Hi, next one for the range: a small keychain carabiner, for people who hang their keys from a belt loop or a bag. It's not for climbing. You push it open with a thumb, hook it on and let go, and it shuts by itself. It has to go over straps and handles up to 10 mm thick. The whole bunch should also come off the clip by hand, but never from the small push that lets in a 4 mm belt loop. Single keys go on and off without tools. Their heads are up to 2.5 mm thick, with holes of 5 mm or more.

Without the keys and whatever holds them, keep the clip within 75 x 30 x 10 mm. Everything except the keys should weigh no more than 20 g. Closed, the clip should take a 400 N pull from end to end without staying bent. The keys only ever get a 40 N tug. Opening it fully shouldn't take more than 15 N at the tip, and it should survive a careless 80 N thumb once it's fully open. Reckon on ten openings a day for five years, in sweat, rain and pocket lint. It mustn't rust, and I don't want small bits that clog or drop out. It should be blue.

We'll sell about 3,000 a year. We're a small workshop for metal pocket goods, with a laser cutter and a mill but no press, and we put everything together by hand at the bench.

# The design

## What the brief comes down to

- **Pull:** 400 N from hook to key end. I size for 490 N (50 kg).
- **Keys:** a 40 N tug, sized at 50 N.
- **Thumb:** at most 15 N to open fully, then 80 N against the stop, sized at 100 N.
- **Duty:** 10 x 365 x 5 = about 18,000 openings. The spring and its pivots decide this.
- **Two openings:** a strap enters at one end and the key bunch leaves at the other. A 4 mm push must open only the first.

## One gate for two openings

| Choice | Option | Result at the brief's limits |
|---|---|---|
| Closing both ends | Two gates | A second gate to make and fit, with its own pivots and stops |
| | Closed eye for the keys | The bunch can't come off the clip |
| | **One gate across both** | Fits in 65 mm |
| Gate spring | Coil spring and plunger | Three more pieces with the pivot pin, and a bore that collects lint |
| | Bent wire gate | Titanium wire of the same bending strength is 3.1 mm thick: 4.6 + 0.6 + 6.2 = 11.4 mm, over the 10 |
| | **Flat gate that flexes** | 9 mm wide, no extra pieces |
| Key holder | Bought steel ring | Can't be anodised blue to match |
| | **Flat-cut split ring** | Same stock as the gate, and anodised blue too |

The frame is one flat outline, 65 x 26 x 4.6 mm, with a hook at one end and a key loop at the other. An arm rises from the spine to a boss that carries the gate. The loop's tip ends in a foot that dips between the gate's legs, close to the pivots.

That position keeps the keys on. A 4 mm gap at the hook needs about 11° of swing, which leaves 2 mm at most under the foot. The ring's band is 2.8 mm at its narrowest, so it stays in. The full 29° opens about 3.7 mm, and the ring passes on one of its flats.

## A gate that is its own spring

The gate is a flat U of 3 mm sheet. Each leg has its own stub and its own hole, 3.7 mm apart along the gate. As the gate swings, the legs turn about different centres and are forced out of one plane. They bend, the crossbar twists, and the stubs push back as a couple that closes the gate.

The long leg is bent up 4.2° when free and sits at 2° when fitted:

- Free, the rear stub stands 22.2 x sin 4.2° = 1.63 mm above the front one.
- Shut, the holes hold it at 0.78 mm, which leaves 0.85 mm of preload before play.
- Fully open, the holes force it to 1.1 mm below. The legs are then strained by 2.7 mm.

I estimate 1.5 to 2 N at the tip to start and about 7 N fully open with friction, to be tested. Without friction the open figure is about 6 N, which means 6 x 30.5 / 3.6 = about 51 N on the rear stub. Beside the window each leg is 1.9 mm wide and 3 mm thick, so bending gives 51 x 31 / 2.85 = about 555 MPa. The window's corners have 3 and 2 mm radii because the stress peaks there, at an estimated 660 MPa.

The line through the holes points near the middle of the stroke, so the spacing along the gate changes by only about 0.2 mm. The holes' play takes that up: 0.1 mm at the rear and 0.3 mm at the front.

## The nose: stop, guide and tie

The crossbar rests in a notch in the frame's nose, which is the closed stop. The open stop is the spine.

A lip in front of the notch stands in the gate's window. Its sides are bevelled at 30° down to 1.6 mm wide, so it catches a gate that arrives up to 1.8 mm aside.

The lip also carries load. With the hook alone at 490 N, the 3 mm spine would see at least 490 x 11.5 / 6.9 + 35 = 850 MPa, over the alloy's 825 MPa yield. The lip's back is therefore undercut by 15°. As the hook stretches, the lip catches the crossbar and the gate becomes a tie, carrying an estimated 190 N.

The key loop is an open C and gets no such help. Its lower bar is 3.4 mm deep: 490 x 8.3 / 8.9 + 31 = about 490 MPa.

## A ring cut in one plane

The ring is 32 mm across its flats and 3 mm thick. A 2.5 mm key head lifts a strand's end by 5.5 mm. At 28 mm across, that would strain the inner end to about 960 MPa, over the 825 MPa yield, and it would stay bent. The stress falls with the square of the strand's radius, so at 32 mm it is 960 x (11.8 / 13.8)² = about 700 MPa, for 0.5 g more.

A 0.4 mm slit parts the band into two strands, each 1.2 mm wide at the flats. This shop's laser wants strands at least 0.4 of the thickness wide, which is just that.

If the side with the crossover carried nothing, the opposite side would see 50 x 14.6 / (2 x 0.72) = about 510 MPa. The band's largest diagonal is 4.9 mm, so it passes a 5 mm key hole. That takes corners rounded to 2.8 mm: at 0.8 mm the diagonal would be just over 5.

## Why titanium, and how each piece is made

The three pieces weigh 16 g in Ti-6Al-4V. In steel they would weigh 16 x 7.9 / 4.42 = 29 g, over the 20. Aluminium 7075 is light enough, but it yields at about 500 MPa, and the corner under the arm reaches an estimated 570 MPa at 400 N.

With no press, every outline is laser-cut.

| Piece | Material | Process | What it asks of the shape |
|---|---|---|---|
| Frame | Ti-6Al-4V, 5 mm plate | Laser-cut; faced to 4.6 mm, drilled, grooved, bevelled and edged on the mill | One thickness; a groove open at the boss's edge |
| Gate | Ti-6Al-4V, 3 mm sheet | Laser-cut, long leg bent; window, edges and round stubs milled | Stubs no thicker than the sheet; rounded slot corners |
| Ring | Ti-6Al-4V, 3 mm sheet | Rim, slit and bore laser-cut in one path | A slit open at both ends |

All three are tumbled and anodised blue. No parts are bought ready-made. The machine and bench hours for 3,000 a year have still to be worked out.

## Getting the gate on by hand

The rear stub reaches 4.2 mm into the frame and the front one 1.5 mm. Sprung straight on, the legs would have to spread 5.7 mm. A groove 3 mm deep in the boss's far face leads the rear stub up to its hole and cuts that to 2.7 mm. The groove stops short of the hole's top, where the stub bears.

1. Put the frame in a padded fixture.
2. Lead the ring over the loop's tip and into the key loop.
3. Hold the ring against the loop's end, and bring the gate in through the hook and round behind the boss.
4. Spread the legs with pliers that a stop holds to 2.7 mm, and slide the rear stub up the groove until it snaps in.
5. Lay the crossbar in the notch and push the short leg up until its stub snaps in.
6. Oil the pivots, work the gate ten times and check that it shuts.

## Check against the brief

| Target | Verdict |
|---|---|
| 75 x 30 x 10 mm | Met shut, with the gate centred: 65 x 26 x 9 mm, the 9 across the gate; its sideways play takes up most of the last millimetre |
| 20 g | Met: 16 g |
| 10 mm strap | Met: over 13 mm between lip and open gate |
| Bunch comes off, but not at a 4 mm push | Met: about 3.7 mm open and 2 mm at that push, for a 2.8 mm band |
| 400 N, no set | To be tested; the worst spot is the corner under the arm, an estimated 700 MPa at 490 N |
| 40 N on the keys | Met for the ring's strength, by the working above at 50 N; a tug with the ring lying against the gate is to be tested |
| 15 N to open | To be tested; about 7 N estimated |
| 80 N thumb | To be tested; about 700 MPa estimated at 100 N |
| 18,000 openings | To be tested; the window's corners decide, and the pivots, as titanium galls on titanium: if they do, they need a hard coating |
| Shuts by itself | To be tested |
| Keys with 2.5 mm heads | To be tested; about 700 MPa estimated at the worse of the two strand ends. The force to lift a strand with bare fingers isn't worked out yet |
| No rust, blue | Met by anodised titanium |
| No small bits to clog or drop out | No separate spring or pin; lint to be tested |

The weak spots, which stay open:

- **Light closing force.** It could be as low as 1.4 N with all tolerances loose. Stouter legs would close harder but raise the stress at full travel. The bend has to be gauged within 0.05 mm. If a trial gate doesn't shut, it needs more preload, and the stress a new sum.
- **The ring's inner strand.** A 2.5 mm key head needs a 5.5 mm lift. The outer end takes that at an estimated 410 MPa, but the inner end at about 700 MPa, which leaves it little in hand. Keys should go on from the outer end. Before release both ends must be tried with a 2.5 mm key head; if one stays bent, the ring must grow.
- **Fitting the gate.** At 2.7 mm of spread the window's corners just reach yield, so the pliers have a stop. That leaves no margin: a deeper groove, which cuts the spread, must be worked out before release.
- **Stubs without heads.** Only the legs' sideways stiffness keeps them in their holes. What sideways pull frees them is still to be calculated; if it's too little, the front stub must be longer, and the groove deeper still, as a longer stub adds to the spread.

design.py (build123d, millimetres) builds the pieces and their assembly, and ends with product, the parts list, where each made piece names the folder of its shop programs.

FILE: design.py
"""Titanium keychain carabiner: a frame, a gate that is its own spring, and an octagonal split ring."""

from math import cos, radians, sin, sqrt, tan

from build123d import *


alloy = "Ti-6Al-4V, grade 5, annealed"  # the stock that is ordered for all three pieces: 825 MPa yield
material = "titanium grade 2"
rating = 490  # newtons, 50 kg, from hook to key loop with the gate shut; the ring carries only keys
key_tug, thumb = 50, 100  # newtons, on the ring and on the open gate
edge_r = 0.4  # edges of frame and gate: chamfered, then tumbled about this round
large_r, middle_r, small_r = 2, 1, 0.5  # corners of their outlines

# Frame: x runs from the key loop to the hook, y up from the spine
length, height, thickness = 65, 26, 4.6
band = 3
end_rise = 6.5  # both ends are arcs that stand this far beyond their corners
hook_bore_r, throat_r, throat_angle = 13, 6.5, 30
nose_x, swell_y = 43.7, 21.3
loop_y = 6  # underside of the key loop
loop_bar = 3.4  # its lower bar, 0.4 deeper than the band to carry the rating
waist_x, waist_r = 17, 37.5  # the spine arches down from here
slant = 50  # of the arm and of the key loop's tip
tip_x, tip_width = 21.5, 2.5
boss_y, boss_top, boss_end, boss_r = 12.6, 3, 2.9, 2.3
crotch_r = 0.8  # under the arm, where the rating strains the frame most

# Places on the frame that go by the shut gate: along it and above its middle, from the front hole
pivot, gate_angle = (15.7, 15.8), 12
stagger = 3.7  # between the two holes: each leg turns about its own, which twists the gate
rear_hole_d, rear_sink_d = 2.5, 3.4  # countersunk on the far face too
front_hole_d, front_sink_d = 2.1, 2.7  # its play takes up the change in the stubs' spacing as the gate swings
groove_width, groove_depth = 3, 3  # in the far face: it leads the rear stub up to its hole, so the legs spread less
groove_short = 1  # its cutter stops so far under the hole's centre, and leaves the top and sides for the stub to bear on
arm_front, arm_back = 2.9, 0.9
foot_from, heel_low = 7.4, 1.4
foot_to, foot_high = 11.2, 2.4
foot_low = 1  # lies between the gate's legs
lip_from, lip_top, lip_front, lip_low = 26.5, 2.1, 0.8, -0.5
lead_in = 30  # both sides of the lip are bevelled from its top, and steer the gate's window onto it
notch_from, notch_to, undercut = 28.4, 32.5, 15  # the lip's back is undercut, to hook the crossbar under load

# Gate: x runs from the front hole to the crossbar
gate_width, gate_t, crown_r = 9, 3, 16
gate_length = 32.1
fork_width, fork_to, fork_r = 5.2, 12, 1.2
slot_width, slot_from, slot_to = 2.4, 13.3, 24
window_width, window_from, window_to = 5.2, 25.3, 29.3
blend_r, window_r = 3, 2  # the window's corners, wide against fatigue
taper_length, taper = 5.3, 0.6
rear_stub, rear_stub_d = 4.5, 2.4
front_stub, front_stub_d = 1.8, 1.8
front_lag = 0.1  # the front stub stands so far behind its hole's centre, and creeps onto it as the gate opens
stub_stock, stub_chamfer, root_r = 0.15, 0.2, 0.75
set_x, set_r, set_angle = 18.5, 12, 2  # the long leg is bent up here, and sits at this angle
preload_angle = 2.2  # it is bent so much further than it sits, which holds the gate shut
rise = (set_x + stagger) * sin(radians(set_angle))  # of the rear stub: the holes' line aims at the middle of the stroke
swing, twist = 29, 4  # degrees: the long leg's travel, and how much further the short one turns

# Ring
ring_flats, ring_t = 32, 3  # so wide that the inner strand springs back from a 2.5 mm key head
ring_bore = 26.4
slit_flats, slit, slit_r = 29.2, 0.4, 5
ring_corner_r, cross_r, ring_edge_r = 2.8, 0.8, 0.25  # the corners are round enough to pass a 5 mm key hole
cross_x, cross_angle, cross_width = 2.9, 30, 1.2  # the crossover from the inner strand to the outer
exit_x, mouth = 4.3, 1.5  # the gaps at the outer and at the inner strand's end

lean = 10.9
ring_at, ring_tilt, ring_turn = (-5.88, 0, 11.98), 3.75, -5.5


def way(angle):
    return Vector(1, 0).rotate(Axis.Z, angle)


def leg(hypotenuse, other):
    return sqrt(hypotenuse**2 - other**2)


def on_gate(along, above=0):
    return Vector(pivot) + Vector(along, above).rotate(Axis.Z, gate_angle)


def meet(a, a_angle, b, b_angle):
    """Where two lines cross, each given by a point and an angle."""
    return Vector(a) + way(a_angle) * (Vector(b) - Vector(a)).cross(way(b_angle)).Z / way(a_angle).cross(way(b_angle)).Z


def meet_circle(point, angle, centre, radius):
    """Where a line, given by a point and an angle, leaves a circle."""
    nearest = meet(point, angle, centre, angle + 90)
    return nearest + way(angle) * leg(radius, (nearest - Vector(centre)).length)


def profile(corners):
    """A sketch through corners: (place, rounding), or (place, rounding, radius of the arc to the next)."""
    with BuildSketch() as sketch:
        with BuildLine():
            for (start, _, *arc), (end, *_) in zip(corners, corners[1:] + corners[:1]):
                RadiusArc(start, end, *arc) if arc else Line(start, end)
        make_face()
        for place, rounding, *_ in corners:
            if rounding:
                fillet(sketch.vertices().sort_by_distance(place)[0], rounding)
    return sketch.sketch


def frame_outline():
    hook_r, loop_r = ((end_rise**2 + (span / 2) ** 2) / (2 * end_rise) for span in (height, height - loop_y))
    hook, loop, waist = Vector(length - hook_r, height / 2), (loop_r, (height + loop_y) / 2), (waist_x, loop_y - waist_r)
    throat = hook + way(throat_angle) * (hook_bore_r - throat_r)
    front, back = on_gate(0) + way(90 - slant) * arm_front, on_gate(0) - way(90 - slant) * arm_back
    tip = Vector(tip_x, height)
    under_tip = tip - way(90 - slant) * tip_width
    boss_x = on_gate(-stagger, rise).X - boss_end
    spine_and_hook = [
        (meet_circle((0, 0), 0, waist, waist_r), large_r),
        ((length - end_rise, 0), large_r, -hook_r),
        ((length - end_rise, height), large_r),
    ]
    nose = [
        ((nose_x, height), small_r),
        (on_gate(lip_from, lip_top), small_r),
        (on_gate(lip_from, lip_front), small_r),
        (on_gate(notch_from + (gate_t / 2 - lip_low) * tan(radians(undercut)), lip_low), small_r),
        (on_gate(notch_from, gate_t / 2), edge_r),
        (on_gate(notch_to, gate_t / 2), small_r),
        (meet(on_gate(notch_to), gate_angle + 90, (0, swell_y), 0), small_r),
    ]
    inside_hook = [
        (meet_circle((0, swell_y), 180, throat, throat_r), large_r, throat_r),
        (hook + way(throat_angle) * hook_bore_r, 0, hook_bore_r),
        (meet_circle((0, band), 0, hook, hook_bore_r), small_r),
        (meet_circle((0, band), 0, waist, waist_r + band), large_r, -waist_r - band),
    ]
    arm_and_boss = [
        (meet_circle(front, 180 - slant, waist, waist_r + band), small_r),
        (meet(front, -slant, on_gate(0, boss_top), gate_angle), boss_r),
        (meet((boss_x, 0), 90, on_gate(0, boss_top), gate_angle), boss_r),
        ((boss_x, boss_y), boss_r),
        (meet(back, -slant, (0, boss_y), 0), small_r),
        (meet(back, -slant, (0, loop_y + loop_bar), 0), crotch_r),
    ]
    inside_loop = [
        (meet_circle((0, loop_y + loop_bar), 180, loop, loop_r - band), 2 * large_r, loop_r - band),
        (meet_circle((0, height - band), 180, loop, loop_r - band), small_r),
        (meet(under_tip, -slant, (0, height - band), 0), small_r),
    ]
    tip_and_foot = [  # the foot dips between the gate's legs and shuts the key loop
        (meet(under_tip, -slant, on_gate(0, foot_high), gate_angle), small_r / 2),
        (on_gate(foot_from, foot_high), small_r),
        (on_gate(foot_from, heel_low), small_r),
        (on_gate(foot_to, foot_low), small_r),
        (meet(tip, -slant, on_gate(foot_to), gate_angle + 90), large_r),
        (tip, large_r),
    ]
    loop_and_waist = [
        ((end_rise, height), large_r, -loop_r),
        ((end_rise, loop_y), large_r),
        ((waist_x, loop_y), 0, waist_r),
    ]
    return profile(spine_and_hook + nose + inside_hook + arm_and_boss + inside_loop + tip_and_foot + loop_and_waist)


# Each hole's place, diameter and countersink
holes = [(on_gate(0), front_hole_d, front_sink_d), (on_gate(-stagger, rise), rear_hole_d, rear_sink_d)]
groove_top = on_gate(-stagger, rise) - Vector(0, groove_short)
groove_mouth = Vector(groove_top.X, boss_y)


def make_frame():
    outline = frame_outline()
    with BuildPart() as frame:
        extrude(outline, thickness / 2, both=True)
        fillet(frame.faces().filter_by(Axis.Z).edges(), edge_r)
        for hole, d, sink_d in holes:
            with Locations(*(Plane(hole + out * thickness / 2, z_dir=out) for out in (Vector(0, 0, 1), Vector(0, 0, -1)))):
                CounterSinkHole(d / 2, sink_d / 2, counter_sink_angle=90)
        with BuildSketch(Plane.XY.offset(-thickness / 2)):
            SlotArc(Edge.make_line(groove_mouth, groove_top), groove_width)
        extrude(amount=groove_depth, mode=Mode.SUBTRACT)
        with BuildSketch(Plane(on_gate(lip_from, lip_top), x_dir=way(gate_angle + 90), z_dir=way(gate_angle))):
            face = thickness / 2
            Polygon((0, face), (-gate_t, face), (-gate_t, face - gate_t * tan(radians(lead_in))), align=None)
            mirror(about=Plane.XZ)
        extrude(amount=window_to - lip_from, both=True, mode=Mode.SUBTRACT)
    return frame.part


# Each stub's place along the gate, the side of its leg, its length and its diameter
stubs = [(-front_lag, -1, front_stub, front_stub_d), (-stagger, 1, rear_stub, rear_stub_d)]


def gate_outline(stock=0):
    """The flat U, its stubs still square, with so much stock on the walls of the slot and the window."""
    legs = []
    for x, side, stub, d in stubs:
        end, root = x - d / 2 - stub_stock, x + d / 2 + stub_stock
        corners = [
            (gate_length - crown_r + leg(crown_r, gate_width / 2), gate_width / 2, large_r),
            (end + taper_length, gate_width / 2, 0),
            (end, gate_width / 2 - taper, middle_r),
            (end, fork_width / 2 - stub, 0),
            (root, fork_width / 2 - stub, 0),
            (root, fork_width / 2, 0),
            (fork_to - stock, fork_width / 2, fork_r),
            (slot_from - stock, slot_width / 2 - stock, small_r),
            (slot_to + stock, slot_width / 2 - stock, small_r),
            (window_from + stock, window_width / 2 - stock, blend_r - stock),
            (window_to - stock, window_width / 2 - stock, window_r - stock),
        ]
        legs.append([((along, side * out), rounding) for along, out, rounding in corners])
    short, long = legs
    crown = (*short[0], -crown_r)
    return profile([*short[:0:-1], crown, *long])


def make_gate():
    outline = gate_outline()
    with BuildPart() as flat:
        extrude(outline, gate_t / 2, both=True)
        fillet(flat.faces().filter_by(Axis.Z).edges(), edge_r)
        for x, side, stub, d in stubs:  # the stubs are cut round, with a radius at the root
            r, root, tip = x + d / 2, side * fork_width / 2, side * (fork_width / 2 - stub)
            with BuildSketch() as relief:
                Polygon((r, root), (r, tip + side * stub_chamfer), (r - 2 * stub_chamfer, tip - side * stub_chamfer),
                        (r + 1.5 * root_r, tip - side * stub_chamfer), (r + 1.5 * root_r, root), align=None)
                fillet(relief.vertices().sort_by_distance((r, root))[0], root_r)
            revolve(axis=Axis((x, 0, 0), (0, 1, 0)), mode=Mode.SUBTRACT)
    bend = radians(set_angle) * (set_r + gate_t / 2)
    bend_axis = Axis((set_x + bend / 2, 0, set_r + gate_t / 2), (0, 1, 0))
    from_bend, after_bend = (
        split(flat.part, Plane.YZ.offset(x), Keep.BOTTOM).solids().sort_by(Axis.Y)[-1] for x in (set_x + bend / 2, set_x - bend / 2)
    )
    with BuildPart() as gate:  # the long leg is turned up from the bend on
        add(flat.part)
        add(from_bend, mode=Mode.SUBTRACT)
        revolve(from_bend.faces().sort_by(Axis.X)[-1], bend_axis, set_angle)
        add((Pos(bend, 0, 0) * after_bend).rotate(bend_axis, set_angle))
    return gate.part


def ring_outline():
    """One strand that winds twice round: its outer turn is an octagon, its inner one has a round bore."""
    rim, outer, inner = (
        [way(22.5 + 45 * k - 90) * flats / 2 / cos(radians(22.5)) for k in range(8)]
        for flats in (ring_flats, slit_flats + slit, slit_flats - slit)
    )
    slit_under, cross_under, cross_over, strand_end = (
        Vector(cross_x, -slit_flats / 2) + way(90 - cross_angle) * (step - slit / 2)
        for step in (0, slit, slit + cross_width, slit + cross_width + mouth)
    )
    bore_r = ring_bore / 2
    outer_turn = [
        ((exit_x + slit / 2, -ring_flats / 2), 0),
        *((corner, ring_corner_r) for corner in rim),
        ((exit_x - slit / 2, -ring_flats / 2), 0),
        (meet(slit_under, -cross_angle, (exit_x - slit / 2, 0), 90), 0),
        (meet(slit_under, -cross_angle, outer[-1], 0), middle_r),
        *((corner, slit_r + slit / 2) for corner in outer[:0:-1]),
        (meet(cross_over, -cross_angle, outer[0], 45), cross_r),
    ]
    inner_turn = [
        (meet_circle(cross_over, -cross_angle, (0, 0), bore_r), middle_r, bore_r),
        ((-bore_r, 0), 0, bore_r),
        ((0, bore_r), 0, bore_r),
        (meet_circle(strand_end, -cross_angle, (0, 0), bore_r), 0),
        (meet(strand_end, -cross_angle, inner[0], 45), 0),
        *((corner, slit_r - slit / 2) for corner in inner[1:]),
        (meet(cross_under, -cross_angle, inner[-1], 0), middle_r + slit),
        (meet(cross_under, -cross_angle, (exit_x + slit / 2, 0), 90), slit),
    ]
    return profile(outer_turn + inner_turn)


def make_ring():
    outline = ring_outline()
    with BuildPart() as ring:
        extrude(outline, ring_t / 2, both=True)
        fillet(ring.faces().filter_by(Axis.Z).edges(), ring_edge_r)
    return ring.part


if __name__ == "__main__":
    frame, gate, ring = make_frame(), make_gate(), make_ring()
    upright = Rot(90, 0, 0)
    stand = Pos(0, 0, -(Rot(0, -lean, 0) * upright * frame).bounding_box().min.Z) * Rot(0, -lean, 0)
    frame_place = stand * upright
    gate_place = frame_place * Pos(pivot) * Rot(0, 0, gate_angle) * Rot(-90, 0, 0)
    ring_place = stand * Pos(ring_at) * Rot(0, ring_tilt, 0) * Rot(0, 0, ring_turn)
    assembly = Compound(children=[
        frame_place * frame,  # Frame-1
        gate_place * gate,  # Gate-1
        ring_place * ring,  # Ring-1
    ])

    def at(place, *point):
        return list((place * Pos(*point)).position)

    def move(x, y):
        """A move or a direction in the frame's plane."""
        return list(Vector(x, 0, y).rotate(Axis.Y, -lean))

    across = [0, 1, 0]
    front_hole, rear_hole = (at(frame_place, hole) for hole, *_ in holes)
    leg_root = 1  # the short leg's root in the crossbar
    product = {
        "name": "Titanium keychain carabiner",
        "yearly": 3000,
        "pieces": {
            "Frame": {"folder": "frame", "material": material, "order": alloy, "finish": "#6f94bd anodised"},
            "Gate": {"folder": "gate", "material": material, "order": alloy, "finish": "#7389bd anodised"},
            "Ring": {"folder": "ring", "material": material, "order": alloy, "finish": "#56639f anodised"},
        },
        "bodies": {"frame": ["Frame-1"], "gate": ["Gate-1"], "ring": ["Ring-1"]},
        # With the rear stub in the groove the legs spread 2.7 mm and spring back
        "joins": [["Gate-1", "Frame-1", "snap"]],
        "joints": [
            {"name": "gate", "type": "hinge", "on": "frame", "moves": "gate", "axis": across, "range": [0, swing], "at": rear_hole,
             "holds_by": ["Gate-1", "Frame-1"]},  # its preload presses the crossbar into the notch
            # The ring also runs round through the loop, and its strands flex apart to take a key
            {"name": "ring", "type": "ball", "on": "frame", "moves": "ring", "axis": across, "slack": True,
             "at": at(ring_place, slit_flats / 2, 0, 0)},
        ],
        # The gate's own spring: the long leg bends as well, and the whole crossbar twists
        "limbs": [{"name": "short leg", "of": "Gate-1", "box": [[-stagger / 2, -gate_width, -gate_t], [gate_length + 1, leg_root, gate_t]],
                   "at": at(gate_place, (window_to + gate_length) / 2, leg_root, 0), "axis": across, "range": [0, twist]}],
        # The front hole is round: the stub creeps up to 0.15 along the gate, within the holes' play
        "loops": [{"between": ["frame", "short leg"], "type": "slot", "at": front_hole, "axis": across,
                   "along": move(way(gate_angle).X, way(gate_angle).Y)}],
        "stops": [{"joint": "gate", "at": angle, "between": ["Gate-1", "Frame-1"]} for angle in (0, swing)],
        "order": [
            {"put": ["Frame-1"]},
            {"put": ["Ring-1"], "turn": {"at": rear_hole, "axis": across, "angle": 76},  # under the tip and round the boss
             "path": [move(1.5, 2.7), move(10.2, 0.5), move(4.2, -5.1), move(10, -3), move(0, 17)]},
            {"put": ["Gate-1"], "turn": {"at": front_hole, "axis": across, "angle": 15}, "aside": {"Ring-1": move(-4, 5.2)},
             "path": [[0, -front_stub, 0], move(0, -5.6), move(-2.6, 0), move(-1.7, 2.6), move(0, 3.6), move(2.6, 2.1), move(6, 1.2),
                      move(7.5, -6.5), [0, -gate_width, 0]]},
        ],
        "show": [
            {"move": {"gate": swing}, "seconds": 1.5},
            {"move": {"gate": 0}, "seconds": 0.4},
            {"move": {"ring.turn": 30}, "seconds": 1.2},
            {"move": {"ring.turn": 0}, "seconds": 1},
            {"move": {"gate": swing}, "seconds": 1.5},
            {"move": {"gate": 0}, "seconds": 0.4},
        ],
        "spec": {"grams": 16, "loads": [
            # The rating pulls against the key loop, and the lip then hangs the gate in as a tie
            {"on": "Frame-1", "newtons": rating, "way": move(1, 0), "at": at(frame_place, length - band, height / 2, 0)},
            {"on": "Ring-1", "newtons": key_tug, "way": move(-1, 0), "at": at(ring_place, -ring_bore / 2, 0, 0)},
            {"joint": "gate", "newtons": thumb},
        ]},
    }
